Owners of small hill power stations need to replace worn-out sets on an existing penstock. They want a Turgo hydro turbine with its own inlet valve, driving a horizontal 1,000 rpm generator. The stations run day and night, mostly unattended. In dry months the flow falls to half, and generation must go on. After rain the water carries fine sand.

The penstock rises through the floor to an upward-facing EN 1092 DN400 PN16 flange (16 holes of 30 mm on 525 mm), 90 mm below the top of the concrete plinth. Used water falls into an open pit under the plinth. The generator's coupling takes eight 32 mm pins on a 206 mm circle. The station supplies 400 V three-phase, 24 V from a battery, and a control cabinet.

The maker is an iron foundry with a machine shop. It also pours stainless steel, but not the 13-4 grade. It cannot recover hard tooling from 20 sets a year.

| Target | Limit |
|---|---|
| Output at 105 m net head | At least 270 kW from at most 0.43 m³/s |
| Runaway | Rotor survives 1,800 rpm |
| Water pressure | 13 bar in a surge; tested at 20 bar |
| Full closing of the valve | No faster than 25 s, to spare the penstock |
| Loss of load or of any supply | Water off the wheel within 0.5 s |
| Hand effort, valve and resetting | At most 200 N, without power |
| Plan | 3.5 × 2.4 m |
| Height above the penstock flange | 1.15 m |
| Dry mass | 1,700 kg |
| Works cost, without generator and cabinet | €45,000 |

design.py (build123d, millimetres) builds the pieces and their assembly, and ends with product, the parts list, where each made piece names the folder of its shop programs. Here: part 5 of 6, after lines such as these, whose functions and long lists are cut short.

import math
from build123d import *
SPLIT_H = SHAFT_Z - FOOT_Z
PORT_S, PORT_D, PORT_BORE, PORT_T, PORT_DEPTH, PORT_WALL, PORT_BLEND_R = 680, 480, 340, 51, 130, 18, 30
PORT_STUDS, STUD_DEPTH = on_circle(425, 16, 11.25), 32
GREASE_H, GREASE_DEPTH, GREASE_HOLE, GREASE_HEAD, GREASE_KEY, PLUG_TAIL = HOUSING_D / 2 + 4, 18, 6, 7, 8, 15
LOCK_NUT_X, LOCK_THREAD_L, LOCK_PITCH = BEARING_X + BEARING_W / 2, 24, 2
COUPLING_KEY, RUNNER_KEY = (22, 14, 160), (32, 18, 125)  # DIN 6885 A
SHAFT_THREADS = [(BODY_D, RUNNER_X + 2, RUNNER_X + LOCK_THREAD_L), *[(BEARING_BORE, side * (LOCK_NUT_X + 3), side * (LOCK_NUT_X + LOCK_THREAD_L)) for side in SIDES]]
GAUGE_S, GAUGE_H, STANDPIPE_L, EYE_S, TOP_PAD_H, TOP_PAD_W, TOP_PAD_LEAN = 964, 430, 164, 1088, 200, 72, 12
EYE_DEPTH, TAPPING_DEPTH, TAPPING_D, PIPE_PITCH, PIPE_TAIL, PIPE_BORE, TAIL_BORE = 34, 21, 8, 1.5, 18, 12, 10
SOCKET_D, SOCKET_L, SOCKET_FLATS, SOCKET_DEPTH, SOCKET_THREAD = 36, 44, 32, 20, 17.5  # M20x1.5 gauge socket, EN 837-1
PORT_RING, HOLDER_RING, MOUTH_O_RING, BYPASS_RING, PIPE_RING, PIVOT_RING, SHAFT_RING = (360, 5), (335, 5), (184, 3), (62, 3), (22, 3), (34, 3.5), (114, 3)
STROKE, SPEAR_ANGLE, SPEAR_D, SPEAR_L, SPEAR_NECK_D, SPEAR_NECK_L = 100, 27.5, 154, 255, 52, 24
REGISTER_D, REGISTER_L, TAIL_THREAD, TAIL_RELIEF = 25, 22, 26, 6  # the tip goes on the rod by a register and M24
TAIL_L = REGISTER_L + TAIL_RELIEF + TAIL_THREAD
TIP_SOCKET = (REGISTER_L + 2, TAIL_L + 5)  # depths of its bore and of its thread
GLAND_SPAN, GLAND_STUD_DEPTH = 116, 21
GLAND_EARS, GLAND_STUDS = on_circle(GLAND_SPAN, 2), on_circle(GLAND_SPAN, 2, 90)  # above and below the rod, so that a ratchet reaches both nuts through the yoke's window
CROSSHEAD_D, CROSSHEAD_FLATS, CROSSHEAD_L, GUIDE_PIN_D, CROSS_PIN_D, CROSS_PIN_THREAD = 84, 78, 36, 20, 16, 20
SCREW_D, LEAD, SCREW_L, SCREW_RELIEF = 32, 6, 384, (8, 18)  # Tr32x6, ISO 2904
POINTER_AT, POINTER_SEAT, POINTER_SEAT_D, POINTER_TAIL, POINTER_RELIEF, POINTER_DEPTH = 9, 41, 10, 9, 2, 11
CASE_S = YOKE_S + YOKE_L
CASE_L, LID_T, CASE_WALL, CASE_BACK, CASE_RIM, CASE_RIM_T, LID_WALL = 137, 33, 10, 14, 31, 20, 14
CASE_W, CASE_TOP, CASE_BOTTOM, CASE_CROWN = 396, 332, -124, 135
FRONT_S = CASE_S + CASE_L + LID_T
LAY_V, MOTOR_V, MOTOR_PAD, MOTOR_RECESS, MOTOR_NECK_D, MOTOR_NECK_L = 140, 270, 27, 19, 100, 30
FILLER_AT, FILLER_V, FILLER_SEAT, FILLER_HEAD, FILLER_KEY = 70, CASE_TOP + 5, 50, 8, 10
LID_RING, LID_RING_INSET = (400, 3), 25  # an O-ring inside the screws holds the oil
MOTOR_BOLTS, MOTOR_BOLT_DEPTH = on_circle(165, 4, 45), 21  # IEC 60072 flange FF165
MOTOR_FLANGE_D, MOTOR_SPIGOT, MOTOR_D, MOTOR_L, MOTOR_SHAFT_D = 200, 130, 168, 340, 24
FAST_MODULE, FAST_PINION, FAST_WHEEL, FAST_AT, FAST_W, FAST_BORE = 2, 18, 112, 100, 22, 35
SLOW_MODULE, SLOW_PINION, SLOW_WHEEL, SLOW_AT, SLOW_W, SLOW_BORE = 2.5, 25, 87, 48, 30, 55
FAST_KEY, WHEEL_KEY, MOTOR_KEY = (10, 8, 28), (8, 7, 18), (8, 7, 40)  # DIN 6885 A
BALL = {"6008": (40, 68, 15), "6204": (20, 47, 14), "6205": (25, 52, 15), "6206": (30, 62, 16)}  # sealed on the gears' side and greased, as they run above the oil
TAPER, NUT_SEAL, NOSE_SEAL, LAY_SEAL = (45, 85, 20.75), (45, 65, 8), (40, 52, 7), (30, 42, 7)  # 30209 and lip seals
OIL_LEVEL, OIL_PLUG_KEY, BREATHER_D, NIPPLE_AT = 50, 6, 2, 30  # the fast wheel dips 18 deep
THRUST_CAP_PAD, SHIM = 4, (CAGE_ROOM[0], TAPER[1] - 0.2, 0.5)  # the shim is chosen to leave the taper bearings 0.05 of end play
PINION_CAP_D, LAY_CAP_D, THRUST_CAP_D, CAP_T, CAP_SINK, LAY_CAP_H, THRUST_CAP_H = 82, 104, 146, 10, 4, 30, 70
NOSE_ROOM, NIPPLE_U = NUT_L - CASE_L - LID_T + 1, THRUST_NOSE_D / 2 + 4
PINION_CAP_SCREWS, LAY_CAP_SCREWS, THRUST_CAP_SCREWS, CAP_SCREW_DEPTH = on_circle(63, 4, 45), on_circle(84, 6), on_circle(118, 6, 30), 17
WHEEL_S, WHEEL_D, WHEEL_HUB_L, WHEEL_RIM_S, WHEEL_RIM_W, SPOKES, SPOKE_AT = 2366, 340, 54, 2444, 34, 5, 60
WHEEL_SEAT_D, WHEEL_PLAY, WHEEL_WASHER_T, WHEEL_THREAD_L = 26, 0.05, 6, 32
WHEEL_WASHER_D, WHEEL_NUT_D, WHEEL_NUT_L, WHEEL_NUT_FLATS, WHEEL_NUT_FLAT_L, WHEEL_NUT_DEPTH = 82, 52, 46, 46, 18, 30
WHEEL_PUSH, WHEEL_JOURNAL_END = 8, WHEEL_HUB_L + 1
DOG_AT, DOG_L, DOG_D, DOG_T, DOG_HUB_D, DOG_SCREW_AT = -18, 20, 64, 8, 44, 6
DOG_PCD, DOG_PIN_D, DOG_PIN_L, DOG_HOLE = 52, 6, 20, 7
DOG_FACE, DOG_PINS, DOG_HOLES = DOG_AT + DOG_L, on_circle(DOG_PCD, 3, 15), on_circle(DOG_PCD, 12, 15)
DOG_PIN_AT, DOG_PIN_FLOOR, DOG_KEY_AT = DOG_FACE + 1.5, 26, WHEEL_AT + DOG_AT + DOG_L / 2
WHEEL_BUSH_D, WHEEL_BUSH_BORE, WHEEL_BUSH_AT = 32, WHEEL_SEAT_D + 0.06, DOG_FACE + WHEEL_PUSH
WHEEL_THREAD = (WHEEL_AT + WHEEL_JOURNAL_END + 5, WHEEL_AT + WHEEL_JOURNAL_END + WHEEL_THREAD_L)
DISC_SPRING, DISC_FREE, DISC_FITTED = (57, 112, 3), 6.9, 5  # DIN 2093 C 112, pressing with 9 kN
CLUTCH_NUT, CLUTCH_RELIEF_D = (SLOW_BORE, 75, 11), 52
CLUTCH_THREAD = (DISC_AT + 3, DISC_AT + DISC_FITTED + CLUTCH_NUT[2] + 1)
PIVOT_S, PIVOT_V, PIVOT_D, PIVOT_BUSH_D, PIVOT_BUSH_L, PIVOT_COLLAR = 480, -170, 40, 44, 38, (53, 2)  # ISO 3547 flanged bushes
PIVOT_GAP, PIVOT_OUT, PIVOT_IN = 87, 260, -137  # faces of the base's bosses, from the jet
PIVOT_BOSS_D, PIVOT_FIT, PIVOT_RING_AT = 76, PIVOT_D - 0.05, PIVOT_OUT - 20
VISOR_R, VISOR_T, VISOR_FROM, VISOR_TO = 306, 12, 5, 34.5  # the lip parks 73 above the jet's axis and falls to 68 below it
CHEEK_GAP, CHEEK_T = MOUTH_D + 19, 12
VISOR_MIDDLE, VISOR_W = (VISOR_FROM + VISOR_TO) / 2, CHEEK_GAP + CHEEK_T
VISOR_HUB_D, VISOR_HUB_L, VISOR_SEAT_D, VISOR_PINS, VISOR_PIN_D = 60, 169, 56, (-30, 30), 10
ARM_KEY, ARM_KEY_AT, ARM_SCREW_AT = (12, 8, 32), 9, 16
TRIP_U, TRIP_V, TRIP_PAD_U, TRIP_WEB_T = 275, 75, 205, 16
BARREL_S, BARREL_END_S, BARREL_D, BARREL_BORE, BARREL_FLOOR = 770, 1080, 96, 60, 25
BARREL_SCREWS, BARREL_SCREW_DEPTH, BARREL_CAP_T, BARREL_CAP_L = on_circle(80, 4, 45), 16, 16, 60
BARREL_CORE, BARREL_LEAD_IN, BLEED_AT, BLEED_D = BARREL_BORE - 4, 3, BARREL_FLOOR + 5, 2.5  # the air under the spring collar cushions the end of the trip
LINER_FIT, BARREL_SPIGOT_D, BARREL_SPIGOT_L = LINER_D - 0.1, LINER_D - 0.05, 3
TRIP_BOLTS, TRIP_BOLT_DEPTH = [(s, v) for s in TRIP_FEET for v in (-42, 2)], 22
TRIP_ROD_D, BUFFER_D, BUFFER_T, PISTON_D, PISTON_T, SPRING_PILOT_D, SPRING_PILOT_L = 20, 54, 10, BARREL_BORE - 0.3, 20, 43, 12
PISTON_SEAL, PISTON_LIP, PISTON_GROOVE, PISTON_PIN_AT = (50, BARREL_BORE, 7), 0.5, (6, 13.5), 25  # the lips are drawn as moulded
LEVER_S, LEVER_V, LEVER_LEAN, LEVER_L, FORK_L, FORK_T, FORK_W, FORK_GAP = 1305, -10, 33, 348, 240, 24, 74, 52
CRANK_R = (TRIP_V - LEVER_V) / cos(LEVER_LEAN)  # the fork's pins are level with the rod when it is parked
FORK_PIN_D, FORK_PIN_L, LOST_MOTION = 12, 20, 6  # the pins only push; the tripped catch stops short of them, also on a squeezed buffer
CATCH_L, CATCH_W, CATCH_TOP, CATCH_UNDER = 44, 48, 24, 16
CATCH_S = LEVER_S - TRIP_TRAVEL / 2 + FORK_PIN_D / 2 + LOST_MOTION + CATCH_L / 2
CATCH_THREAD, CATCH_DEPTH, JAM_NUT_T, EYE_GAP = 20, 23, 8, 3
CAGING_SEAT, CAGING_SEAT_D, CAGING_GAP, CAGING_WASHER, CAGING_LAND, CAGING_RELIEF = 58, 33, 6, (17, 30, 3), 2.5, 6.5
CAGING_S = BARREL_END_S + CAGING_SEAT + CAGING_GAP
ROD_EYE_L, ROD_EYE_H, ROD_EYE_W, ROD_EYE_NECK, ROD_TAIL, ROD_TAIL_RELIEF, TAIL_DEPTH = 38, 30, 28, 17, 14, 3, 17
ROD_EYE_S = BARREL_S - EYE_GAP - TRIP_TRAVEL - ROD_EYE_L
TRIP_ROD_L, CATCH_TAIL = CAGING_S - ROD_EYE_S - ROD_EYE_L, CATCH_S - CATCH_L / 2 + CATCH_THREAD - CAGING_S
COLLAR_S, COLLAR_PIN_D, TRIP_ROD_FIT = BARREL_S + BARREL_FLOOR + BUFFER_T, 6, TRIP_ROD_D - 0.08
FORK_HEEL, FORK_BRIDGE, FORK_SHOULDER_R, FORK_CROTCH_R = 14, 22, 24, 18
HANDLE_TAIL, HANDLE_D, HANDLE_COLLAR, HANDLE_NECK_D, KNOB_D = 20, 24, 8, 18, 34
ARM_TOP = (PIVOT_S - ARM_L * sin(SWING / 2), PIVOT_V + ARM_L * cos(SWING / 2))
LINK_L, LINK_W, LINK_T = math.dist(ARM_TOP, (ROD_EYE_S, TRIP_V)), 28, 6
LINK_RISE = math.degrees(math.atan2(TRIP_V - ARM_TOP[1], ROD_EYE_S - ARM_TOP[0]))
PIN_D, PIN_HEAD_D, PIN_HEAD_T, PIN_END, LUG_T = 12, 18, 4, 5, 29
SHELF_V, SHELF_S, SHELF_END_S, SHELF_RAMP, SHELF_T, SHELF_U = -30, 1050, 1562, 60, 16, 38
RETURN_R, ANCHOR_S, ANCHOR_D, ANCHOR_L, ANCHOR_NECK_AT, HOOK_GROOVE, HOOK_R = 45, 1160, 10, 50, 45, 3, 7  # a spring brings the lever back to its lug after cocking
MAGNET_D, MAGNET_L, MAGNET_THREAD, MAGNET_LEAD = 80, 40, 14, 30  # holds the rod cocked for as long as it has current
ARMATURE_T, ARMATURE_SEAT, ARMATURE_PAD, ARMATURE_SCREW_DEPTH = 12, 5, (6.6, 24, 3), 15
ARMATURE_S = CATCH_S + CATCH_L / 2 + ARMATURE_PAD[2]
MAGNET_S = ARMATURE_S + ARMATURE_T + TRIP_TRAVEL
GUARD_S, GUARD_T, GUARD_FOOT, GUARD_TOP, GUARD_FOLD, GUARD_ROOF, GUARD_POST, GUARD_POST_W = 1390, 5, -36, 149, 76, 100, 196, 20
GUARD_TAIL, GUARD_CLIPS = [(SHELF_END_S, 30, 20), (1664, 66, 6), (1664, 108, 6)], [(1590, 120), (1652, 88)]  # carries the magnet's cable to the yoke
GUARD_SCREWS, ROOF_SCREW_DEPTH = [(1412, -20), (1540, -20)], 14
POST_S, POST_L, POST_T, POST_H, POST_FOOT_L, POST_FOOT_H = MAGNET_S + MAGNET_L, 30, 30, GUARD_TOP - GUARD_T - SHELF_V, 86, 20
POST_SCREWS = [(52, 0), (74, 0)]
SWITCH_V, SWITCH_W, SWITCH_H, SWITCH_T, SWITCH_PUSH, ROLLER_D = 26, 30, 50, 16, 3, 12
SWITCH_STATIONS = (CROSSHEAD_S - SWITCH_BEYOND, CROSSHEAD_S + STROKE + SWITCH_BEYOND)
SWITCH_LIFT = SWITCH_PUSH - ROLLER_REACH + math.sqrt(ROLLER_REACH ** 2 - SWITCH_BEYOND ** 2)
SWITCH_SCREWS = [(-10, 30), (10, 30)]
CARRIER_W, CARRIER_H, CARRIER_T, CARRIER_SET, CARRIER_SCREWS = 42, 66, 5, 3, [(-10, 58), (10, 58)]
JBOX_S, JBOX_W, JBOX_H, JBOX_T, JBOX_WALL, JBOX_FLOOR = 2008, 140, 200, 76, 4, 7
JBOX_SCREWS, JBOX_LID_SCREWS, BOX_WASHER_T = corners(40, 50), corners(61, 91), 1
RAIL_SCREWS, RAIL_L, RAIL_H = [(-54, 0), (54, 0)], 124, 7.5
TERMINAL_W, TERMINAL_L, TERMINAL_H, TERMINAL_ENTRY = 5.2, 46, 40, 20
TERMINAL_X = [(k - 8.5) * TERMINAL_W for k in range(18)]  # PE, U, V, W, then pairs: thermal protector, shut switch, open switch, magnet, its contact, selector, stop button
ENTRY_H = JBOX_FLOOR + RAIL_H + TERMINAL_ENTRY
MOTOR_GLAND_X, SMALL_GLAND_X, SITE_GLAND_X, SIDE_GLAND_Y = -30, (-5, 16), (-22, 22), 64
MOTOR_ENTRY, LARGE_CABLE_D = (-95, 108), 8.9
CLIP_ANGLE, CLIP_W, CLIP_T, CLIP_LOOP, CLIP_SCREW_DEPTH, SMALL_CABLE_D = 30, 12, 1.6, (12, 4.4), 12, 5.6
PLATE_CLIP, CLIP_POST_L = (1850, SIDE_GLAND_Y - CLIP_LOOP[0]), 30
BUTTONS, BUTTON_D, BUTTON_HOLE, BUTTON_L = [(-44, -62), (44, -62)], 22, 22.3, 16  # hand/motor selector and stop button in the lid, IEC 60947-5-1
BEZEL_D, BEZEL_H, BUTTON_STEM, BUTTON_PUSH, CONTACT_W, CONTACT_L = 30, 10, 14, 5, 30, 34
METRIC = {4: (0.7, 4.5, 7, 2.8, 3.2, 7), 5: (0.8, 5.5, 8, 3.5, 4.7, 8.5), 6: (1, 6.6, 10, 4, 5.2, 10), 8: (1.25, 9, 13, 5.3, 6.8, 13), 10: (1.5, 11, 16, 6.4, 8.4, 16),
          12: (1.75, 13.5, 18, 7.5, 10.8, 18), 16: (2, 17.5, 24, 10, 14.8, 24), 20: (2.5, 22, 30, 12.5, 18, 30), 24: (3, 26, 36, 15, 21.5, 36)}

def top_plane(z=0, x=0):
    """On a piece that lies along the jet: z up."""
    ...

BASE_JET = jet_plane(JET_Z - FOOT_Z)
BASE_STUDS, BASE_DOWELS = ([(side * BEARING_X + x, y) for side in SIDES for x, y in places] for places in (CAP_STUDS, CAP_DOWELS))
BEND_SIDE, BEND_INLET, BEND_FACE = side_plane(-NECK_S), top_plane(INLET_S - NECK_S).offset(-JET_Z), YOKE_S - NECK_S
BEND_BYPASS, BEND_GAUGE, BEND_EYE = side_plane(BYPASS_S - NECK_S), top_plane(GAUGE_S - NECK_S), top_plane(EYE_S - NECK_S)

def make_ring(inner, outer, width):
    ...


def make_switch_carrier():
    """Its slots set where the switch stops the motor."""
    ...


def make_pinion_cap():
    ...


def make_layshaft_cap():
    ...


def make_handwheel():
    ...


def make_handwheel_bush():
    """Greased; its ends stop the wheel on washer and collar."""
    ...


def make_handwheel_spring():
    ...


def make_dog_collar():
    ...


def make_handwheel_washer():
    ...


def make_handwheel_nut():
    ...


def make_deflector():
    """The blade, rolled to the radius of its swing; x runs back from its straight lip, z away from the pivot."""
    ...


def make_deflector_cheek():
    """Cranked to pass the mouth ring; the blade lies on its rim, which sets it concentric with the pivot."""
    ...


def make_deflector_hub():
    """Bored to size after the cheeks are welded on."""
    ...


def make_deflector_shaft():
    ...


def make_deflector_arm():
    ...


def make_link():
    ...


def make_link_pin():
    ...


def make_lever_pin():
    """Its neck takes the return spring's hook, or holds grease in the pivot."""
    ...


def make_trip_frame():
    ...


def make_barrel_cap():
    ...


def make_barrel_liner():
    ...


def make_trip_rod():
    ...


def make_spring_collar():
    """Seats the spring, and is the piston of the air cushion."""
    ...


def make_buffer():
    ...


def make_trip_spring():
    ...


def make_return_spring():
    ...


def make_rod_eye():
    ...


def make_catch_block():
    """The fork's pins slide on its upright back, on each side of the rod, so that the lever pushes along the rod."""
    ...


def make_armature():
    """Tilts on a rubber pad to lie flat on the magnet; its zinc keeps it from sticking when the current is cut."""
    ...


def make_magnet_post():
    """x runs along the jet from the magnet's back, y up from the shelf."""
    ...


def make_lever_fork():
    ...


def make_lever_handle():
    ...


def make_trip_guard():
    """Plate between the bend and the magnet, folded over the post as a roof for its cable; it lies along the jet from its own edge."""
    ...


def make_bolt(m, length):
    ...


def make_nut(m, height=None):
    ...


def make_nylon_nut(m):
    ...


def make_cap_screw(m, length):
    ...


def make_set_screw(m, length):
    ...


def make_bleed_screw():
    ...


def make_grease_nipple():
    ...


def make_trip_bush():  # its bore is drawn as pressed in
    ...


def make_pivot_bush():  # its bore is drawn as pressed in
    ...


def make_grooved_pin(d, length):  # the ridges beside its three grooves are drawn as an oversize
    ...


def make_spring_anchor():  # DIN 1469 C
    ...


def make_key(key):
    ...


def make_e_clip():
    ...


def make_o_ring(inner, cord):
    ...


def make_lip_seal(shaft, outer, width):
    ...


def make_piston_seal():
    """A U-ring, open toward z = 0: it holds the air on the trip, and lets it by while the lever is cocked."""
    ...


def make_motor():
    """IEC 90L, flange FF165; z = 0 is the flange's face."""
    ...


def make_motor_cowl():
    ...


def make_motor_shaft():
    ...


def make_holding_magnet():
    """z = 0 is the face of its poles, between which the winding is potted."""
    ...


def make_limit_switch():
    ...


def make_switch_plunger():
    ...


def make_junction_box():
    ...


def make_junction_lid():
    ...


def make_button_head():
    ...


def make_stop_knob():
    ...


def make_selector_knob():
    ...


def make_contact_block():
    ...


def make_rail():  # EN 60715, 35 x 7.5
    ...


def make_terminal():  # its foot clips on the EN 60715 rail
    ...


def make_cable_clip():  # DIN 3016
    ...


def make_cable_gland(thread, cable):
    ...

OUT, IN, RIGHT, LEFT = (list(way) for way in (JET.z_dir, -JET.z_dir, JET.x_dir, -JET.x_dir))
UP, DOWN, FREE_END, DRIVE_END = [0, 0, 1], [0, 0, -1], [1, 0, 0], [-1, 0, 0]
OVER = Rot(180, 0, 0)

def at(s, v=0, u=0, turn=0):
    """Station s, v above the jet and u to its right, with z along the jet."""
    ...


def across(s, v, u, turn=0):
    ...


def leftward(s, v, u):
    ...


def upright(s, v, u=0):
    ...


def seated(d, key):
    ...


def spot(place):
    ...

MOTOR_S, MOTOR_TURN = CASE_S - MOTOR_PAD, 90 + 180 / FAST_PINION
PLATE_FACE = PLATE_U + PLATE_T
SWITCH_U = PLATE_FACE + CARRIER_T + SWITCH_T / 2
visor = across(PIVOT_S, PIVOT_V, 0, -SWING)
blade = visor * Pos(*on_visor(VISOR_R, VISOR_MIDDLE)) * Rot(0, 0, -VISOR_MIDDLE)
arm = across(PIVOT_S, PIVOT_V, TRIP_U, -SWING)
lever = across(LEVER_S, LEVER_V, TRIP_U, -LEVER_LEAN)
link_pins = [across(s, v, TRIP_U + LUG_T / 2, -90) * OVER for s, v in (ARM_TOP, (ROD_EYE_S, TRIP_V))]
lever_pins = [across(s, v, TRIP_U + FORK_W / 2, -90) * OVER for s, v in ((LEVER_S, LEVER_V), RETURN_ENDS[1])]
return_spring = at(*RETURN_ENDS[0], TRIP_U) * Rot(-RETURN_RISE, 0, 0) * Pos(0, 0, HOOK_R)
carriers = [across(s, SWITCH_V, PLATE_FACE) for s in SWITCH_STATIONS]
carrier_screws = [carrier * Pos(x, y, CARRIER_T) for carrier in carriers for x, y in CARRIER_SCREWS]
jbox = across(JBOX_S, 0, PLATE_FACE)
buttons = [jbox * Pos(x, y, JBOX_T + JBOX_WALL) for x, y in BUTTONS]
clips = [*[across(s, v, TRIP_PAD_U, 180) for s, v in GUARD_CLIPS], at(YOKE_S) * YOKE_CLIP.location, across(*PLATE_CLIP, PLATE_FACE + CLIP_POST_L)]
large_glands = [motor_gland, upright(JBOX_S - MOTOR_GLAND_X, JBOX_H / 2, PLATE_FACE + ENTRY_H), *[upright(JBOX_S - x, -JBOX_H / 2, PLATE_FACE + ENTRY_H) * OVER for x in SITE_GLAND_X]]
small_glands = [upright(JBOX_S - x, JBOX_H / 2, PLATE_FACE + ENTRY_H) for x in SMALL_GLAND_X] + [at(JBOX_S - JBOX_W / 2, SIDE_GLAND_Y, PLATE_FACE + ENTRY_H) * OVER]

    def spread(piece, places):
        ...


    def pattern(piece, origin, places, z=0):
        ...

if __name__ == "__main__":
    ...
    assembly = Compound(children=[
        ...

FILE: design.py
        at(FRONT_S - THRUST_CAP_PAD) * make_lip_seal(*NOSE_SEAL),  # Nose seal-1
        across(FRONT_S + NIPPLE_AT, 0, NIPPLE_U) * make_grease_nipple(),  # Grease nipple-1
        *pattern(make_cap_screw(8, 20), at(FRONT_S), THRUST_CAP_SCREWS, CAP_T - CAP_SINK),  # Thrust cap screw
        at(FRONT_S, LAY_V) * make_layshaft_cap(),  # Layshaft cap-1
        at(FRONT_S, LAY_V) * make_lip_seal(*LAY_SEAL),  # Layshaft seal-1
        at(FRONT_S, MOTOR_V) * make_pinion_cap(),  # Pinion cap-1
        *spread(make_cap_screw(6, 16), [at(FRONT_S + CAP_T - CAP_SINK, v + y, x) for v, screws in ((LAY_V, LAY_CAP_SCREWS), (MOTOR_V, PINION_CAP_SCREWS)) for x, y in screws]),  # Small cap screw
        at(FRONT_S + CAP_T, MOTOR_V) * make_cap_screw(6, 10),  # Grease screw-1
        at(WHEEL_S, LAY_V, turn=90) * make_handwheel(),  # Handwheel-1
        at(WHEEL_S + WHEEL_BUSH_AT, LAY_V) * make_handwheel_bush(),  # Handwheel bush-1
        *pattern(make_grooved_pin(DOG_PIN_D, DOG_PIN_L), at(WHEEL_S, LAY_V, turn=90), DOG_PINS, DOG_PIN_AT),  # Dog pin
        at(WHEEL_S + DOG_FACE, LAY_V) * make_handwheel_spring(),  # Handwheel spring-1
        at(WHEEL_S + DOG_AT, LAY_V, turn=90) * make_dog_collar(),  # Dog collar-1
        upright(WHEEL_S + DOG_AT + DOG_SCREW_AT, LAY_V - (WHEEL_SEAT_D - WHEEL_PLAY) / 2 - 8) * OVER * make_set_screw(6, 8),  # Dog collar screw-1
        at(CASE_S + DOG_KEY_AT, LAY_V, turn=90) * seated(WHEEL_SEAT_D, WHEEL_KEY) * make_key(WHEEL_KEY),  # Handwheel key-1
        at(WHEEL_S + WHEEL_JOURNAL_END, LAY_V) * make_handwheel_washer(),  # Handwheel washer-1
        at(WHEEL_S + WHEEL_JOURNAL_END + WHEEL_WASHER_T, LAY_V) * make_handwheel_nut(),  # Handwheel nut-1
        at(MOTOR_S, MOTOR_V) * make_motor(),  # Motor case-1
        at(MOTOR_S - MOTOR_L, MOTOR_V) * make_motor_cowl(),  # Motor cowl-1
        at(MOTOR_S, MOTOR_V, turn=MOTOR_TURN) * make_motor_shaft(),  # Motor shaft-1
        *pattern(make_cap_screw(10, 30), at(MOTOR_S - 12, MOTOR_V) * OVER, MOTOR_BOLTS),  # Motor screw

        blade * Pos(0, -VISOR_R) * Rot(0, 0, VISOR_MIDDLE - VISOR_TO) * Plane((0, VISOR_R, 0), x_dir=(-1, 0, 0), z_dir=(0, 1, 0)).location * make_deflector(),  # Deflector-1
        *spread(make_deflector_cheek(), [visor * Pos(0, 0, z) for z in (-CHEEK_GAP / 2 - CHEEK_T, CHEEK_GAP / 2)]),  # Deflector cheek
        visor * make_deflector_hub(),  # Deflector hub-1
        visor * make_deflector_shaft(),  # Deflector shaft-1
        *spread(make_grooved_pin(VISOR_PIN_D, VISOR_HUB_D), [visor * Pos(-VISOR_HUB_D / 2, 0, z) * Rot(0, 90, 0) for z in VISOR_PINS]),  # Deflector pin
        *spread(make_pivot_bush(), [visor * Pos(0, 0, -PIVOT_GAP), visor * Pos(0, 0, PIVOT_GAP) * OVER, visor * Pos(0, 0, PIVOT_OUT)]),  # Pivot bush
        visor * Pos(0, 0, PIVOT_RING_AT) * make_o_ring(*PIVOT_RING),  # Pivot O-ring-1
        arm * make_deflector_arm(),  # Deflector arm-1
        arm * Pos(0, 0, ARM_KEY_AT) * seated(PIVOT_D, ARM_KEY) * make_key(ARM_KEY),  # Arm key-1
        arm * Pos(-PIVOT_FIT / 2 - 16, 0, ARM_SCREW_AT) * Rot(0, -90, 0) * make_set_screw(8, 16),  # Arm screw-1
        *spread(make_link(), [across(*ARM_TOP, TRIP_U + u, -LINK_RISE) for u in (-LUG_T / 2, LUG_T / 2 - LINK_T)]),  # Link
        *spread(make_link_pin(), link_pins),  # Link pin
        *spread(make_lever_pin(), lever_pins),  # Lever pin
        *spread(make_e_clip(), [pin * Pos(0, 0, grip + 0.32) for pins, grip in ((link_pins, LUG_T), (lever_pins, FORK_W)) for pin in pins]),  # E-clip
        at(BARREL_S, TRIP_V, TRIP_U) * make_trip_frame(),  # Trip frame-1
        *spread(make_cap_screw(12, 35), [across(s, v, TRIP_PAD_U + TRIP_WEB_T) for s, v in TRIP_BOLTS]),  # Trip frame screw
        at(BARREL_END_S, TRIP_V, TRIP_U) * make_barrel_cap(),  # Barrel cap-1
        at(COLLAR_S, TRIP_V, TRIP_U) * make_barrel_liner(),  # Barrel liner-1
        *spread(make_trip_bush(), [at(s, TRIP_V, TRIP_U) for s in (BARREL_S, BARREL_END_S - BARREL_SPIGOT_L)]),  # Trip bush
        *pattern(make_cap_screw(8, 30), at(BARREL_END_S, TRIP_V, TRIP_U), BARREL_SCREWS, BARREL_CAP_T),  # Barrel screw
        at(ROD_EYE_S + ROD_EYE_L, TRIP_V, TRIP_U) * make_trip_rod(),  # Trip rod-1
        across(ROD_EYE_S, TRIP_V, TRIP_U) * make_rod_eye(),  # Rod eye-1
        at(COLLAR_S - BUFFER_T, TRIP_V, TRIP_U) * make_buffer(),  # Buffer-1
        at(COLLAR_S, TRIP_V, TRIP_U) * make_spring_collar(),  # Spring collar-1
        across(COLLAR_S + PISTON_PIN_AT, TRIP_V, TRIP_U - 20) * make_grooved_pin(COLLAR_PIN_D, 40),  # Collar pin-1
        at(COLLAR_S + PISTON_GROOVE[1] - PISTON_SEAL[2], TRIP_V, TRIP_U) * make_piston_seal(),  # Piston seal-1
        upright(BARREL_S + BLEED_AT, TRIP_V - BARREL_D / 2, TRIP_U) * OVER * make_bleed_screw(),  # Bleed screw-1
        at(COLLAR_S + PISTON_T, TRIP_V, TRIP_U) * make_trip_spring(),  # Trip spring-1
        at(CAGING_S, TRIP_V, TRIP_U) * make_ring(*CAGING_WASHER),  # Caging washer-1
        at(CAGING_S + CAGING_WASHER[2], TRIP_V, TRIP_U) * make_nylon_nut(16),  # Caging nut-1
        across(CATCH_S, TRIP_V, TRIP_U) * make_catch_block(),  # Catch block-1
        at(CATCH_S - CATCH_L / 2, TRIP_V, TRIP_U) * OVER * make_nut(16, JAM_NUT_T),  # Catch nut-1
        at(CATCH_S + CATCH_L / 2, TRIP_V, TRIP_U) * make_ring(*ARMATURE_PAD),  # Armature pad-1
        at(ARMATURE_S, TRIP_V, TRIP_U) * make_armature(),  # Armature-1
        at(ARMATURE_S + ARMATURE_SEAT, TRIP_V, TRIP_U) * make_cap_screw(6, 20),  # Armature screw-1
        lever * make_lever_fork(),  # Lever fork-1
        lever * Pos(0, FORK_L, 0) * top_plane().location * make_lever_handle(),  # Lever handle-1
        *spread(make_grooved_pin(FORK_PIN_D, FORK_PIN_L), [lever * Pos(0, CRANK_R, z) for z in (-FORK_W / 2, FORK_W / 2 - FORK_PIN_L)]),  # Fork pin
        upright(ANCHOR_S, SHELF_V - SHELF_T, TRIP_U) * make_spring_anchor(),  # Spring anchor-1
        return_spring * make_return_spring(),  # Return spring-1
        at(MAGNET_S, TRIP_V, TRIP_U) * make_holding_magnet(),  # Holding magnet-1
        at(POST_S + POST_L, TRIP_V, TRIP_U) * make_cap_screw(8, 40),  # Magnet screw-1
        leftward(POST_S, SHELF_V, TRIP_U) * make_magnet_post(),  # Magnet post-1
        *spread(make_cap_screw(10, 35), [upright(POST_S + s, SHELF_V + POST_FOOT_H, TRIP_U) for s, _ in POST_SCREWS]),  # Post screw
        at(GUARD_S, 0, TRIP_PAD_U) * make_trip_guard(),  # Trip guard-1
        *spread(make_cap_screw(6, 16), [leftward(s, v, TRIP_PAD_U - GUARD_T) for s, v in GUARD_SCREWS]),  # Guard screw
        upright(POST_S + POST_L / 2, GUARD_TOP, TRIP_U) * make_bolt(8, 16),  # Roof bolt-1

        *spread(make_switch_carrier(), carriers),  # Switch carrier
        *spread(make_ring(5.3, 10, 1), carrier_screws),  # Carrier washer
        *spread(make_cap_screw(5, 16), [place * Pos(0, 0, 1) for place in carrier_screws]),  # Carrier screw
        *spread(make_limit_switch(), [carrier * Pos(0, 0, CARRIER_T) for carrier in carriers]),  # Limit switch
        *spread(make_switch_plunger(), [upright(s, GUIDE_PIN_D / 2 - SWITCH_PUSH + lift, SWITCH_U) for s, lift in zip(SWITCH_STATIONS, (SWITCH_LIFT, 0))]),  # Switch plunger
        *spread(make_cap_screw(4, 20), [carrier * Pos(x, y, CARRIER_T + SWITCH_T) for carrier in carriers for x, y in SWITCH_SCREWS]),  # Switch screw
        jbox * make_junction_box(),  # Junction box-1
        *pattern(make_ring(6.4, 12, BOX_WASHER_T), jbox, JBOX_SCREWS, JBOX_FLOOR),  # Box sealing washer
        *pattern(make_cap_screw(6, 16), jbox, JBOX_SCREWS, JBOX_FLOOR + BOX_WASHER_T),  # Box screw
        jbox * Pos(0, 0, JBOX_T) * make_junction_lid(),  # Junction lid-1
        *pattern(make_cap_screw(5, 16), jbox, JBOX_LID_SCREWS, JBOX_T + JBOX_WALL),  # Lid screw
        buttons[0] * make_button_head(),  # Selector-1
        buttons[0] * make_selector_knob(),  # Selector knob-1
        buttons[1] * make_button_head(),  # Stop button-1
        buttons[1] * make_stop_knob(),  # Stop knob-1
        *pattern(make_contact_block(), jbox, BUTTONS, JBOX_T),  # Contact block
        jbox * Pos(0, 0, JBOX_FLOOR) * make_rail(),  # Terminal rail-1
        *pattern(make_cap_screw(4, 5), jbox, RAIL_SCREWS, JBOX_FLOOR + 1),  # Rail screw
        jbox * Pos(TERMINAL_X[0], 0, JBOX_FLOOR + RAIL_H) * make_terminal(),  # Earth terminal-1
        *pattern(make_terminal(), jbox, [(x, 0) for x in TERMINAL_X[1:]], JBOX_FLOOR + RAIL_H),  # Terminal
        *spread(make_cable_gland(16, LARGE_CABLE_D), large_glands),  # Large cable gland
        *spread(make_cable_gland(12, SMALL_CABLE_D), small_glands),  # Small cable gland
        *spread(make_cable_clip(), clips),  # Cable clip
        *spread(make_cap_screw(6, 16), [clip * Pos(0, 0, CLIP_T) for clip in clips[:2]]),  # Clip screw
        clips[2] * Pos(0, 0, CLIP_T) * make_cap_screw(6, 12),  # Yoke clip screw-1
        *spread(make_nylon_nut(6), [leftward(s, v, TRIP_PAD_U - GUARD_T) for s, v in GUARD_CLIPS]),  # Clip nut
        across(*PLATE_CLIP, PLATE_FACE) * make_ring(6.4, CLIP_W, CLIP_POST_L),  # Clip post-1
        clips[-1] * Pos(0, 0, CLIP_T) * make_cap_screw(6, 40),  # Clip post screw-1
    ])

    GREEN, RED, BLACK, STEEL = "#68c28e paint", "#a3201c paint", "blackened steel", "steel"
    IRON, DUCTILE, C45, MILD, BRONZE, HARD = "cast iron", "ductile iron", "steel C45", "mild steel S235", "bronze CuSn12", "stainless steel 420"
    MOTOR = "three-phase motor IEC 90L B5, 8-pole, 400 V 550 W 690 rpm, with a thermal protector in its winding"
    STOP = "emergency stop button 22 mm, latching mushroom head 40 mm, IP65"
    SELECTOR = "selector switch 22 mm, two maintained positions, padlockable, IP65"
    SWITCH = "roller plunger limit switch 24 V 2 A, normally closed, IP67, with cable"
    GAUGE = "pressure gauge 100 mm, 0 to 1.6 MPa, M20x1.5"

    def thread(d, z0, z1, male=True, pitch=None, plane=Plane.XY, place=(0, 0)):
        return {"male": male, "d": d, "pitch": pitch or METRIC[d][0], "from": list(plane.from_local_coords((*place, z0))), "to": list(plane.from_local_coords((*place, z1)))}

    def made(name, material, finish, *threads, **more):
        return {name: {"folder": name.lower().replace(" ", "_"), "material": material, "finish": finish, **({"threads": list(threads)} if threads else {}), **more}}

    def bought(name, kind, finish=BLACK, **more):
        return {name: {"bought": kind, "finish": finish, **more}}

    def bearing(name, kind, grams=None):
        return {key: value for ring, share in (("outer", 0.7), ("inner", 0.3))
                for key, value in bought(f"{name} {ring}", kind, STEEL, **({"material": "bearing steel 100Cr6", "grams": round(grams * share)} if grams else {})).items()}

    def key(name, size):
        return bought(name, "parallel key DIN 6885 A {}x{}x{}".format(*size), STEEL, material=C45)

    def seal(name, size):
        return bought(name, f"radial shaft seal DIN 3760 {size}", "black rubber", material="rubber NBR")

    def many(name, last, first=1):
        return [f"{name}-{k}" for k in range(first, last + 1)]

    def one(*names):
        return [f"{name}-1" for name in names]

    def rings(name, k=1):
        return [f"{name} outer-{k}", f"{name} inner-{k}"]

    def put(copies, way=None, travel=None, **more):
        return {"put": [copies] if isinstance(copies, str) else copies, **({"from": way, "travel": travel} if way else {}), **more}

    def each(copies, way, travel):
        return [put(copy, way, travel) for copy in copies]

    def group(name, *steps):
        return {"group": name, "steps": list(steps)}

    def move(way, length):
        return [length * value for value in way]

    def joint(name, kind, moves, place, axis, on="frame", **more):
        return {"name": name, "type": kind, "on": on, "moves": moves, "at": spot(place), "axis": axis, **more}

    def harness(name, unit, glands, kind, d, first, cores, lengths):
        """One cable from a unit through its glands to the terminals from number first on; cores are (net, colour, amps)."""
        terminals = TERMINALS[first:first + len(cores)]
        row = TERMINAL_X[first:first + len(cores)]
        holds = {f"g{k}": {"by": copy, "at": spot(place * Pos(0, 0, 8)), "along": list(Plane(place).z_dir)} for k, (copy, place) in enumerate(glands)}
        run = ["unit", lengths[0]]
        for hold, length in zip(holds, lengths[1:]):
            run += [hold, length]
        ends = {"unit": unit, "box": {"on": terminals[len(cores) // 2], "by": "ferrule", "at": spot(jbox * Pos(sum(row) / len(row), TERMINAL_L / 2, ENTRY_H)), "out": UP, "row": IN, "pitch": TERMINAL_W}}
        return {"name": name, "after": "Large cable gland-4", "ends": ends, "holds": holds, "runs": [run + ["box"]],
                "cables": [{"kind": kind, "d": d, "from": "unit", "to": "box", "cores": [[net, str(k), str(k), colour, amps] for k, (net, colour, amps) in enumerate(cores, 1)]}]}

    def lid_wires(name, k, first, nets, length):
        """Two wires from a contact block to the lower side of the terminals from number first on, long enough to lift the lid."""
        pair = {"by": "ferrule", "row": IN, "pitch": TERMINAL_W}
        ends = {"unit": {**pair, "on": f"Contact block-{k + 1}", "at": spot(buttons[k] * Pos(0, 0, -JBOX_WALL - CONTACT_L)), "out": LEFT},
                "box": {**pair, "on": TERMINALS[first], "at": spot(jbox * Pos(TERMINAL_X[first] + TERMINAL_W / 2, -TERMINAL_L / 2, ENTRY_H)), "out": DOWN}}
        return {"name": name, "after": "Large cable gland-4", "ends": ends, "runs": [["unit", length, "box"]],
                "wires": [[net, f"unit.{pin}", f"box.{pin}", "0.75 mm2 blue flex", amps] for pin, (net, amps) in enumerate(nets, 1)]}

    def switch_lead(k):
        return {"on": f"Limit switch-{k + 1}", "by": "lead", "at": spot(at(SWITCH_STATIONS[k], SWITCH_V + SWITCH_H, SWITCH_U)), "out": UP}

    TERMINALS = one("Earth terminal") + many("Terminal", len(TERMINAL_X) - 1)
    REDUCTION = FAST_WHEEL / FAST_PINION * SLOW_WHEEL / SLOW_PINION
    LAYSHAFT_TURN = 360 * STROKE / LEAD * SLOW_WHEEL / SLOW_PINION  # inside the loose handwheel

    product = {
        "name": "Turgo hydro turbine with spear valve",
        "yearly": 20,
        "pieces": {
            **made("Base", IRON, GREEN, *[thread(20, PORT_S, PORT_S - STUD_DEPTH, False, plane=BASE_JET, place=place) for place in PORT_STUDS],
                   *[thread(20, SPLIT_H, SPLIT_H - STUD_DEPTH, False, place=place) for place in BASE_STUDS]),
            **made("Hood", IRON, GREEN),
            **made("Bearing cap", IRON, GREEN, thread(16, GREASE_H, GREASE_H - GREASE_DEPTH, False, PIPE_PITCH)),
            **made("Open cover", IRON, GREEN),
            **made("Blind cover", IRON, GREEN),
            **made("Grease plug", C45, GREEN, thread(16, -2 * PIPE_PITCH, -PLUG_TAIL, pitch=PIPE_PITCH)),
            **made("Locating ring", MILD, STEEL),
            **made("Main shaft", C45, STEEL, *[thread(*size, pitch=LOCK_PITCH) for size in SHAFT_THREADS]),
            **made("Runner", "stainless steel 316L", "stainless steel"),  # cast CF3M, whose low carbon bears the stress relief; the foundry pours no 13-4
            **made("Flinger", "stainless steel 304", "stainless steel"),
            **made("Labyrinth ring", "stainless steel 304", "stainless steel"),
            **made("Coupling half", "cast steel", STEEL),
            **made("End plate", MILD, BLACK),
            **made("Inlet bend", DUCTILE, GREEN, thread(20, TOP_PAD_H, TOP_PAD_H - TAPPING_DEPTH, False, PIPE_PITCH, BEND_GAUGE),
                   *[thread(12, BEND_FACE, BEND_FACE - GLAND_STUD_DEPTH, False, place=place) for place in GLAND_STUDS]),
            **made("Nozzle holder", DUCTILE, GREEN),
            **made("Mouth ring", HARD, "stainless steel"),
            **made("Spear tip", HARD, "stainless steel", thread(24, *(SPEAR_L - depth for depth in TIP_SOCKET), False)),
            **made("Spear rod", HARD, "stainless steel", thread(24, TAIL_THREAD - TAIL_L, -TAIL_L)),
            **made("Rod support", "stainless steel 304", "stainless steel"),
            **made("Rod bush", BRONZE, "bronze"),
            **made("Gland follower", DUCTILE, "black paint"),
            **made("Bypass flange", MILD, GREEN),
            **made("Bypass blank", MILD, RED),
            **made("Standpipe", "stainless steel 304", GREEN, thread(20, -2 * PIPE_PITCH, -PIPE_TAIL, pitch=PIPE_PITCH),
                   thread(20, STANDPIPE_L, STANDPIPE_L - SOCKET_THREAD, False, PIPE_PITCH)),
            **made("Yoke", IRON, GREEN),
            **made("Opening scale", "aluminium 6061-T6", "aluminium"),
            **made("Pointer", C45, GREEN, thread(6, -POINTER_RELIEF, -POINTER_TAIL)),
            **made("Crosshead", C45, RED, thread(6, POINTER_SEAT, POINTER_SEAT - POINTER_DEPTH, False, plane=top_plane(POINTER_AT))),
            **made("Guide pin", "alloy steel 42CrMo4", BLACK),
            **made("Guide plate", MILD, BLACK),
            **made("Switch carrier", MILD, BLACK),
            **made("Spear screw", C45, STEEL),
            **made("Gear case", IRON, GREEN, thread(24, FILLER_V, CASE_TOP - CASE_WALL, False, PIPE_PITCH, top_plane(FILLER_AT)),
                   thread(12, CASE_W / 2, CASE_W / 2 - CASE_WALL, False, PIPE_PITCH, Plane.YZ, (OIL_LEVEL, FILLER_AT)),
                   thread(12, CASE_BOTTOM, CASE_BOTTOM + CASE_WALL, False, PIPE_PITCH, top_plane(FILLER_AT))),
            **made("Gear cover", IRON, GREEN),
            **made("Filler plug", "aluminium 6061-T6", "aluminium", thread(24, -2 * PIPE_PITCH, -PLUG_TAIL, pitch=PIPE_PITCH)),
            **made("Drive nut", "bronze CuAl10", "bronze", thread(SLOW_BORE, *CLUTCH_THREAD, pitch=LOCK_PITCH)),
            **made("Clutch plate", C45, STEEL),
            **made("Slow wheel", C45, STEEL),
            **made("Fast wheel", C45, STEEL),
            **made("Layshaft", "alloy steel 42CrMo4", STEEL, thread(20, *WHEEL_THREAD)),
            **made("Layshaft spacer", C45, STEEL),
            **made("Motor pinion", "alloy steel 42CrMo4", STEEL),
            **made("Thrust cap", DUCTILE, GREEN),
            **made("Layshaft cap", IRON, GREEN),
            **made("Pinion cap", IRON, GREEN),
            **made("Handwheel", IRON, "chrome", inside=RED),
            **made("Handwheel bush", BRONZE, "bronze"),
            **made("Handwheel spring", "spring steel", BLACK),
            **made("Dog collar", C45, "zinc steel"),
            **made("Handwheel washer", C45, "zinc steel"),
            **made("Handwheel nut", C45, "zinc steel", thread(20, 0, WHEEL_NUT_DEPTH, False)),
            **made("Deflector", "stainless steel 304", "stainless steel"),
            **made("Deflector cheek", "stainless steel 304", "stainless steel"),
            **made("Deflector hub", "stainless steel 304", "stainless steel"),
            **made("Deflector shaft", HARD, "stainless steel"),
            **made("Deflector arm", DUCTILE, GREEN),
            **made("Link", MILD, GREEN),
            **made("Link pin", HARD, "stainless steel"),
            **made("Lever pin", HARD, "stainless steel"),
            **made("Trip frame", DUCTILE, GREEN),
            **made("Barrel cap", DUCTILE, GREEN),
            **made("Barrel liner", "stainless steel 304", "stainless steel"),
            **made("Trip rod", HARD, "stainless steel", thread(12, -ROD_TAIL_RELIEF, -ROD_TAIL), thread(16, TRIP_ROD_L + CAGING_RELIEF, TRIP_ROD_L + CATCH_TAIL)),
            **made("Rod eye", C45, BLACK, thread(12, -ROD_EYE_L, TAIL_DEPTH - ROD_EYE_L, False, plane=Plane.YZ)),
            **made("Buffer", "rubber NBR", "black rubber"),
            **made("Spring collar", BRONZE, "bronze"),
            **made("Trip spring", "spring steel", BLACK),
            **made("Return spring", "spring steel", BLACK),
            **made("Catch block", C45, "zinc steel", thread(16, CATCH_L / 2, CATCH_L / 2 - CATCH_DEPTH, False, plane=Plane.YZ)),
            **made("Lever fork", C45, "chrome", thread(12, FORK_L, FORK_L - FORK_BRIDGE, False, plane=top_plane())),
            **made("Lever handle", C45, "chrome", thread(12, -ROD_TAIL_RELIEF, -HANDLE_TAIL)),

            **made("Armature", MILD, "zinc steel"),
            **made("Magnet post", MILD, GREEN),
            **made("Trip guard", MILD, GREEN),

            **bearing("Fixed bearing", "spherical roller bearing 22220 W33, 100x180x46", 4900),
            **bearing("Free bearing", "cylindrical roller bearing NU2220, 100x180x46", 4800),
            **bearing("Thrust bearing", "taper roller bearing 30209, 45x85x20.75", 480),
            **{name: piece for size in BALL for name, piece in bearing(f"Bearing {size}", f"BEARING {size}").items()},
            **bought("Bearing lock nut", "self-locking shaft nut M100x2", STEEL, material=C45, threads=[thread(100, 0, 18, False, 2)]),
            **bought("Runner lock nut", "self-locking shaft nut M120x2, stainless", "stainless steel", material="stainless steel 304", threads=[thread(120, 0, 20, False, 2)]),
            **bought("Clutch nut", "self-locking shaft nut M55x2", STEEL, material=C45, threads=[thread(SLOW_BORE, 0, CLUTCH_NUT[2], False, LOCK_PITCH)]),
            **bought("Disc spring", f"disc spring DIN 2093 C 112x57x3, free height {DISC_FREE}", material="spring steel"),
            **bought("Clutch lining", "friction ring 110x55.5x3, sintered bronze, for running in oil", "bronze", material="sintered bronze"),
            **bought("Runner key", "parallel key DIN 6885 A {}x{}x{}, stainless".format(*RUNNER_KEY), "stainless steel", material=HARD),
            **key("Coupling key", COUPLING_KEY), **key("Fast wheel key", FAST_KEY), **key("Handwheel key", WHEEL_KEY), **key("Arm key", ARM_KEY),
            **bought("Pivot bush", "flanged bush ISO 3547 40x44x40, PTFE-lined bronze", "bronze", material=BRONZE),
            **bought("Trip bush", "bush ISO 3547 20x23x25, PTFE-lined bronze", "bronze", material=BRONZE),
            **bought("Oil plug", "taper screw plug DIN 906 M12x1.5", GREEN, material=C45, threads=[thread(12, 0, -10, pitch=PIPE_PITCH)]),
            **bought("Grease nipple", "grease nipple DIN 71412 A M6", "zinc steel", material=C45, threads=[thread(6, 0, -5.5)]),
            **seal("Nut seal", "45x65x8"), **seal("Nose seal", "40x52x7"), **seal("Layshaft seal", "30x42x7"),
            **{name: {"bought": "ORING {}x{}".format(*size), "material": "rubber EPDM"} for name, size in {
                "Port O-ring": PORT_RING, "Holder O-ring": HOLDER_RING, "Mouth O-ring": MOUTH_O_RING, "Bypass O-ring": BYPASS_RING,
                "Standpipe O-ring": PIPE_RING, "Pivot O-ring": PIVOT_RING}.items()},
            "Labyrinth O-ring": {"bought": "ORING {}x{}".format(*SHAFT_RING), "material": "rubber NBR"},
            **bought("Gear cover O-ring", "O-ring {}x{}, laid in an oval groove".format(*LID_RING), "black rubber", material="rubber NBR"),
            **bought("Piston seal", "pneumatic U-ring lip seal 50x60x7", "black rubber", material="rubber NBR"),
            **bought("Armature pad", "rubber washer 6.6x24x3", "black rubber", material="rubber NBR"),
            **bought("Bleed screw", "orifice screw M6x8, hexagon head, bore 2.5", "brass", material="brass C360", threads=[thread(6, 0, -8)]),
            **bought("Gauge washer", "gauge sealing washer EN 837-1, 17x6.5x2", "copper", material="copper"),
            **bought("Packing ring", "V-packing ring 40x60, rubber and fabric", "black rubber", material="rubber NBR"),
            **bought("Spreader ring", "male adaptor for V-rings 40x60", "white plastic", material="acetal (POM)"),
            **bought("Backing ring", "female adaptor for V-rings 40x60", "white plastic", material="acetal (POM)"),
            **{name: {"bought": kind, "finish": BLACK} for name, kind in {
                "Hood bolt": "ISO4017 M16x40", "Cap stud": "ROD M20x85", "Cap washer": "ISO7089 M20", "Cap nut": "ISO4032 M20", "Dowel nut": "ISO4032 M10",
                "Cover bolt": "ISO4017 M10x40", "Drain screw": "ISO4026 M10x12", "Holder bolt": "ISO4017 M10x45", "Port washer": "ISO7089 M20", "Port nut": "ISO4032 M20",
                "Gland stud": "ROD M12x60", "Gland nut": "ISO7040 M12", "Bypass bolt": "ISO4017 M10x35", "Yoke bolt": "ISO4017 M20x60", "Guide pin nut": "ISO7040 M12",
                "Plate screw": "ISO4762 M10x25", "Case screw": "ISO4762 M12x40", "Gear cover dowel": "ISO2338 8x24", "Thrust cap screw": "ISO4762 M8x20",
                "Small cap screw": "ISO4762 M6x16", "Grease screw": "ISO4762 M6x10", "Motor screw": "ISO4762 M10x30", "Arm screw": "ISO4026 M8x16", "Dog collar screw": "ISO4026 M6x8", "E-clip": "DIN6799 9",
                "Trip frame screw": "ISO4762 M12x35", "Barrel screw": "ISO4762 M8x30", "Carrier screw": "ISO4762 M5x16", "Carrier washer": "ISO7089 M5",
                "Magnet screw": "ISO4762 M8x40", "Armature screw": "ISO4762 M6x20", "Guard screw": "ISO4762 M6x16", "Switch screw": "ISO4762 M4x20", "Box screw": "ISO4762 M6x16",
                "End plate bolt": "ISO4017 M12x35", "Clip screw": "ISO4762 M6x16", "Yoke clip screw": "ISO4762 M6x12", "Lid screw": "ISO4762 M5x16", "Rail screw": "ISO4762 M4x5",
                "Post screw": "ISO4762 M10x35", "Roof bolt": "ISO4017 M8x16", "Catch nut": "ISO4035 M16", "Caging nut": "ISO7040 M16", "Caging washer": "ISO7089 M16",
                "Guide pin washer": "ISO7089 M12", "Clip nut": "ISO7040 M6", "Clip post screw": "ISO4762 M6x40"}.items()},
            **{name: {"bought": kind, "finish": "stainless steel", "material": "stainless steel 316"} for name, kind in {
                "Flinger screw": "ISO4026 M8x16", "Labyrinth screw": "ISO4026 M6x8", "Mouth screw": "ISO4762 M8x35", "Scale screw": "ISO7045 M4x8",
                "Tip screw": "ISO4026 M6x10", "Collar pin": "grooved pin ISO 8740 6x40", "Deflector pin": "grooved pin ISO 8740 10x60",
                "Dog pin": "grooved pin ISO 8740 6x20", "Fork pin": "grooved pin ISO 8740 12x20", "Spring anchor": "grooved pin with neck DIN 1469 C 10x50"}.items()},
            **bought("Port stud", "ROD M20x105", GREEN),
            **bought("Gear cover screw", "ISO4762 M10x40", GREEN),  # class 10.9
            **bought("Jacking screw", "ISO4026 M8x30", GREEN),
            **bought("Draw dowel", "dowel pin 12x48 with threaded end M10", material=C45, threads=[thread(10, 0, 17)]),
            **bought("Bush circlip", "circlip DIN 472 52x2, stainless", "stainless steel", material="stainless spring steel 301", flexible=True),
            **bought("Thrust shim", "shim ring DIN 988 75x85x0.5", STEEL, material="steel DC01"),
            **bought("Eye bolt", "eye bolt DIN 580 M20", "zinc steel", material=C45, threads=[thread(20, 0, -30)]),
            **bought("Pressure gauge", GAUGE, "black paint", material="steel DC01", grams=450),
            **bought("Gauge stem", GAUGE, "brass", material="brass C360", threads=[thread(20, 0, -15, pitch=PIPE_PITCH)]),
            **bought("Gauge glass", GAUGE, "clear", material="glass"),
            **bought("Motor case", MOTOR, "#24553c paint", material=IRON, grams=20000, threads=[thread(16, -42, -36, False, 1.5, top_plane(*MOTOR_ENTRY))]),
            **bought("Motor cowl", MOTOR, "#6aa585 paint", material="steel DC01", grams=800),
            **bought("Motor shaft", MOTOR, STEEL, material=C45, grams=5200),
            **bought("Holding magnet", "holding electromagnet 80x40, 24 V 15 W continuous, 2000 N, with armature contact and cable", "zinc steel", material=MILD, grams=1300,
                     threads=[thread(8, MAGNET_L, MAGNET_L - MAGNET_THREAD, False)]),
            **bought("Stop button", STOP, "yellow plastic", material="PA6 V0", grams=20, threads=[thread(BUTTON_D, 0, -BUTTON_L, pitch=1)]),
            **bought("Stop knob", STOP, "red plastic", material="PA6 V0", grams=20),
            **bought("Selector", SELECTOR, "black plastic", material="PA6 V0", grams=20, threads=[thread(BUTTON_D, 0, -BUTTON_L, pitch=1)]),
            **bought("Selector knob", SELECTOR, "black plastic", material="PA6 V0", grams=10),
            **bought("Contact block", "switch contact block 24 V 3 A, normally closed, on a ring nut M22x1", "dark grey plastic", material="PA6 V0", grams=25,
                     threads=[thread(BUTTON_D, 0, -BUTTON_L, False, 1)]),
            **bought("Limit switch", SWITCH, "dark grey plastic", material="PA6-GF30", grams=70),
            **bought("Switch plunger", SWITCH, "stainless steel", material="stainless steel 304", grams=15),
            **bought("Junction box", "die-cast enclosure 200x140x80 IP65", "grey paint", material="aluminium A380", threads=[
                *[thread(5, JBOX_T, JBOX_T - 14, False, place=place) for place in JBOX_LID_SCREWS], *[thread(4, JBOX_FLOOR, 1.5, False, place=place) for place in RAIL_SCREWS],
                thread(12, JBOX_W / 2, JBOX_W / 2 - JBOX_WALL, False, 1.5, Plane.YZ, (SIDE_GLAND_Y, ENTRY_H)),
                *[thread(d, side * JBOX_H / 2, side * (JBOX_H / 2 - JBOX_WALL), False, 1.5, top_plane(ENTRY_H), (x, 0))
                  for d, side, row in ((16, 1, [MOTOR_GLAND_X]), (12, 1, SMALL_GLAND_X), (16, -1, SITE_GLAND_X)) for x in row]]),
            **bought("Box sealing washer", "sealing ring DIN 7603 A 6x12x1", "copper", material="copper"),
            **bought("Junction lid", "enclosure lid 200x140 with gasket", "grey paint", material="aluminium A380"),
            **bought("Terminal rail", "DIN rail 35x7.5, 124 long", "zinc steel", material="galvanised steel DX51D"),
            **bought("Terminal", "feed-through terminal block 2.5 mm2 800 V 24 A", "grey plastic", material="PA6 V0", grams=9),
            **bought("Earth terminal", "earth terminal block 2.5 mm2", "yellow plastic", material="PA6 V0", grams=20),
            **bought("Cable clip", "rubber-lined cable clip DIN 3016, 6x12", "zinc steel", material="galvanised steel DX51D"),
            **bought("Clip post", "spacer sleeve 12x6.4x30", "zinc steel", material=MILD),
            **bought("Large cable gland", "GLAND M16", "black plastic"),
            **bought("Small cable gland", "GLAND M12", "black plastic"),
        },
        "bodies": {
            "frame": one("Base"),
            "rotor": one("Main shaft", "Runner", "Runner key", "Runner lock nut", "Coupling half", "Coupling key", "Fixed bearing inner", "Free bearing inner")
            + one("End plate") + many("End plate bolt", 2) + many("Flinger", 2) + many("Flinger screw", 2) + many("Bearing lock nut", 2)
            + many("Labyrinth ring", 2) + many("Labyrinth O-ring", 2) + many("Labyrinth screw", 2),
            "spear": one("Spear rod", "Spear tip", "Tip screw", "Crosshead", "Pointer", "Guide pin", "Guide pin washer", "Guide pin nut", "Spear screw"),
            "drive nut": one("Drive nut", "Slow wheel", "Disc spring", "Clutch nut") + many("Clutch plate", 2) + many("Clutch lining", 2) + many("Thrust bearing inner", 2),
            "layshaft": one("Layshaft", "Fast wheel", "Fast wheel key", "Layshaft spacer", "Bearing 6205 inner", "Bearing 6206 inner",
                            "Dog collar", "Dog collar screw", "Handwheel key", "Handwheel washer", "Handwheel nut"),
            "handwheel": one("Handwheel", "Handwheel bush") + many("Dog pin", 3),
            "motor rotor": one("Motor pinion", "Motor shaft", "Bearing 6008 inner", "Bearing 6204 inner"),
            "deflector": one("Deflector shaft", "Deflector", "Deflector hub", "Pivot O-ring", "Deflector arm", "Arm key", "Arm screw") + many("Deflector cheek", 2) + many("Deflector pin", 2),
            "links": many("Link", 2) + many("Link pin", 2) + many("E-clip", 2),
            "trip rod": one("Trip rod", "Rod eye", "Spring collar", "Collar pin", "Piston seal", "Caging washer", "Caging nut", "Catch block", "Catch nut", "Armature pad", "Armature", "Armature screw"),
            "lever": one("Lever fork", "Lever handle") + many("Fork pin", 2) + ["Lever pin-2", "E-clip-4"],
            "stop knob": one("Stop knob"),
            "selector knob": one("Selector knob"),
            "shut plunger": ["Switch plunger-1"],
            "open plunger": ["Switch plunger-2"],
        },
        # Threads in the rotor, spear, nozzle, handwheel and trip unit have locking compound; the hood's joint and the gear case's caps and screws have sealant; neither is listed
        "joins": [
            *[[a, b, "press"] for a, b in (
                ("Coupling half-1", "Main shaft-1"), ("Runner-1", "Main shaft-1"), ("Fixed bearing inner-1", "Main shaft-1"), ("Free bearing inner-1", "Main shaft-1"),
                ("Rod support-1", "Nozzle holder-1"), ("Rod bush-1", "Rod support-1"), ("Rod bush-2", "Inlet bend-1"), ("Nose seal-1", "Thrust cap-1"),
                ("Nut seal-1", "Gear case-1"), ("Layshaft seal-1", "Layshaft cap-1"), ("Thrust bearing inner-1", "Drive nut-1"), ("Thrust bearing inner-2", "Drive nut-1"),
                ("Bearing 6205 inner-1", "Layshaft-1"), ("Bearing 6206 inner-1", "Layshaft-1"), ("Bearing 6008 inner-1", "Motor pinion-1"), ("Bearing 6204 inner-1", "Motor pinion-1"),
                ("Thrust bearing outer-1", "Gear case-1"), ("Collar pin-1", "Spring collar-1"), ("Trip bush-1", "Trip frame-1"), ("Trip bush-2", "Barrel cap-1"),
                ("Handwheel bush-1", "Handwheel-1"), ("Spring anchor-1", "Trip frame-1"))],
            *[[copy, "Handwheel-1", "press"] for copy in many("Dog pin", 3)],
            *[[copy, "Lever fork-1", "press"] for copy in many("Fork pin", 2)],
            ["Barrel liner-1", "Trip frame-1", "glue"],  # retaining compound
            *[[copy, "Base-1", "press"] for copy in many("Draw dowel", 6) + many("Pivot bush", 3)],
            *[[copy, "Gear case-1", "press"] for copy in many("Gear cover dowel", 2)],
            *[[copy, "Deflector hub-1", "press"] for copy in many("Deflector pin", 2)],
            *[[cheek, copy, "weld"] for cheek in many("Deflector cheek", 2) for copy in one("Deflector", "Deflector hub")],  # TIG fillets, between the cheeks and along the blade's edges
            *[[copy, "Terminal rail-1", "snap"] for copy in TERMINALS],
        ],
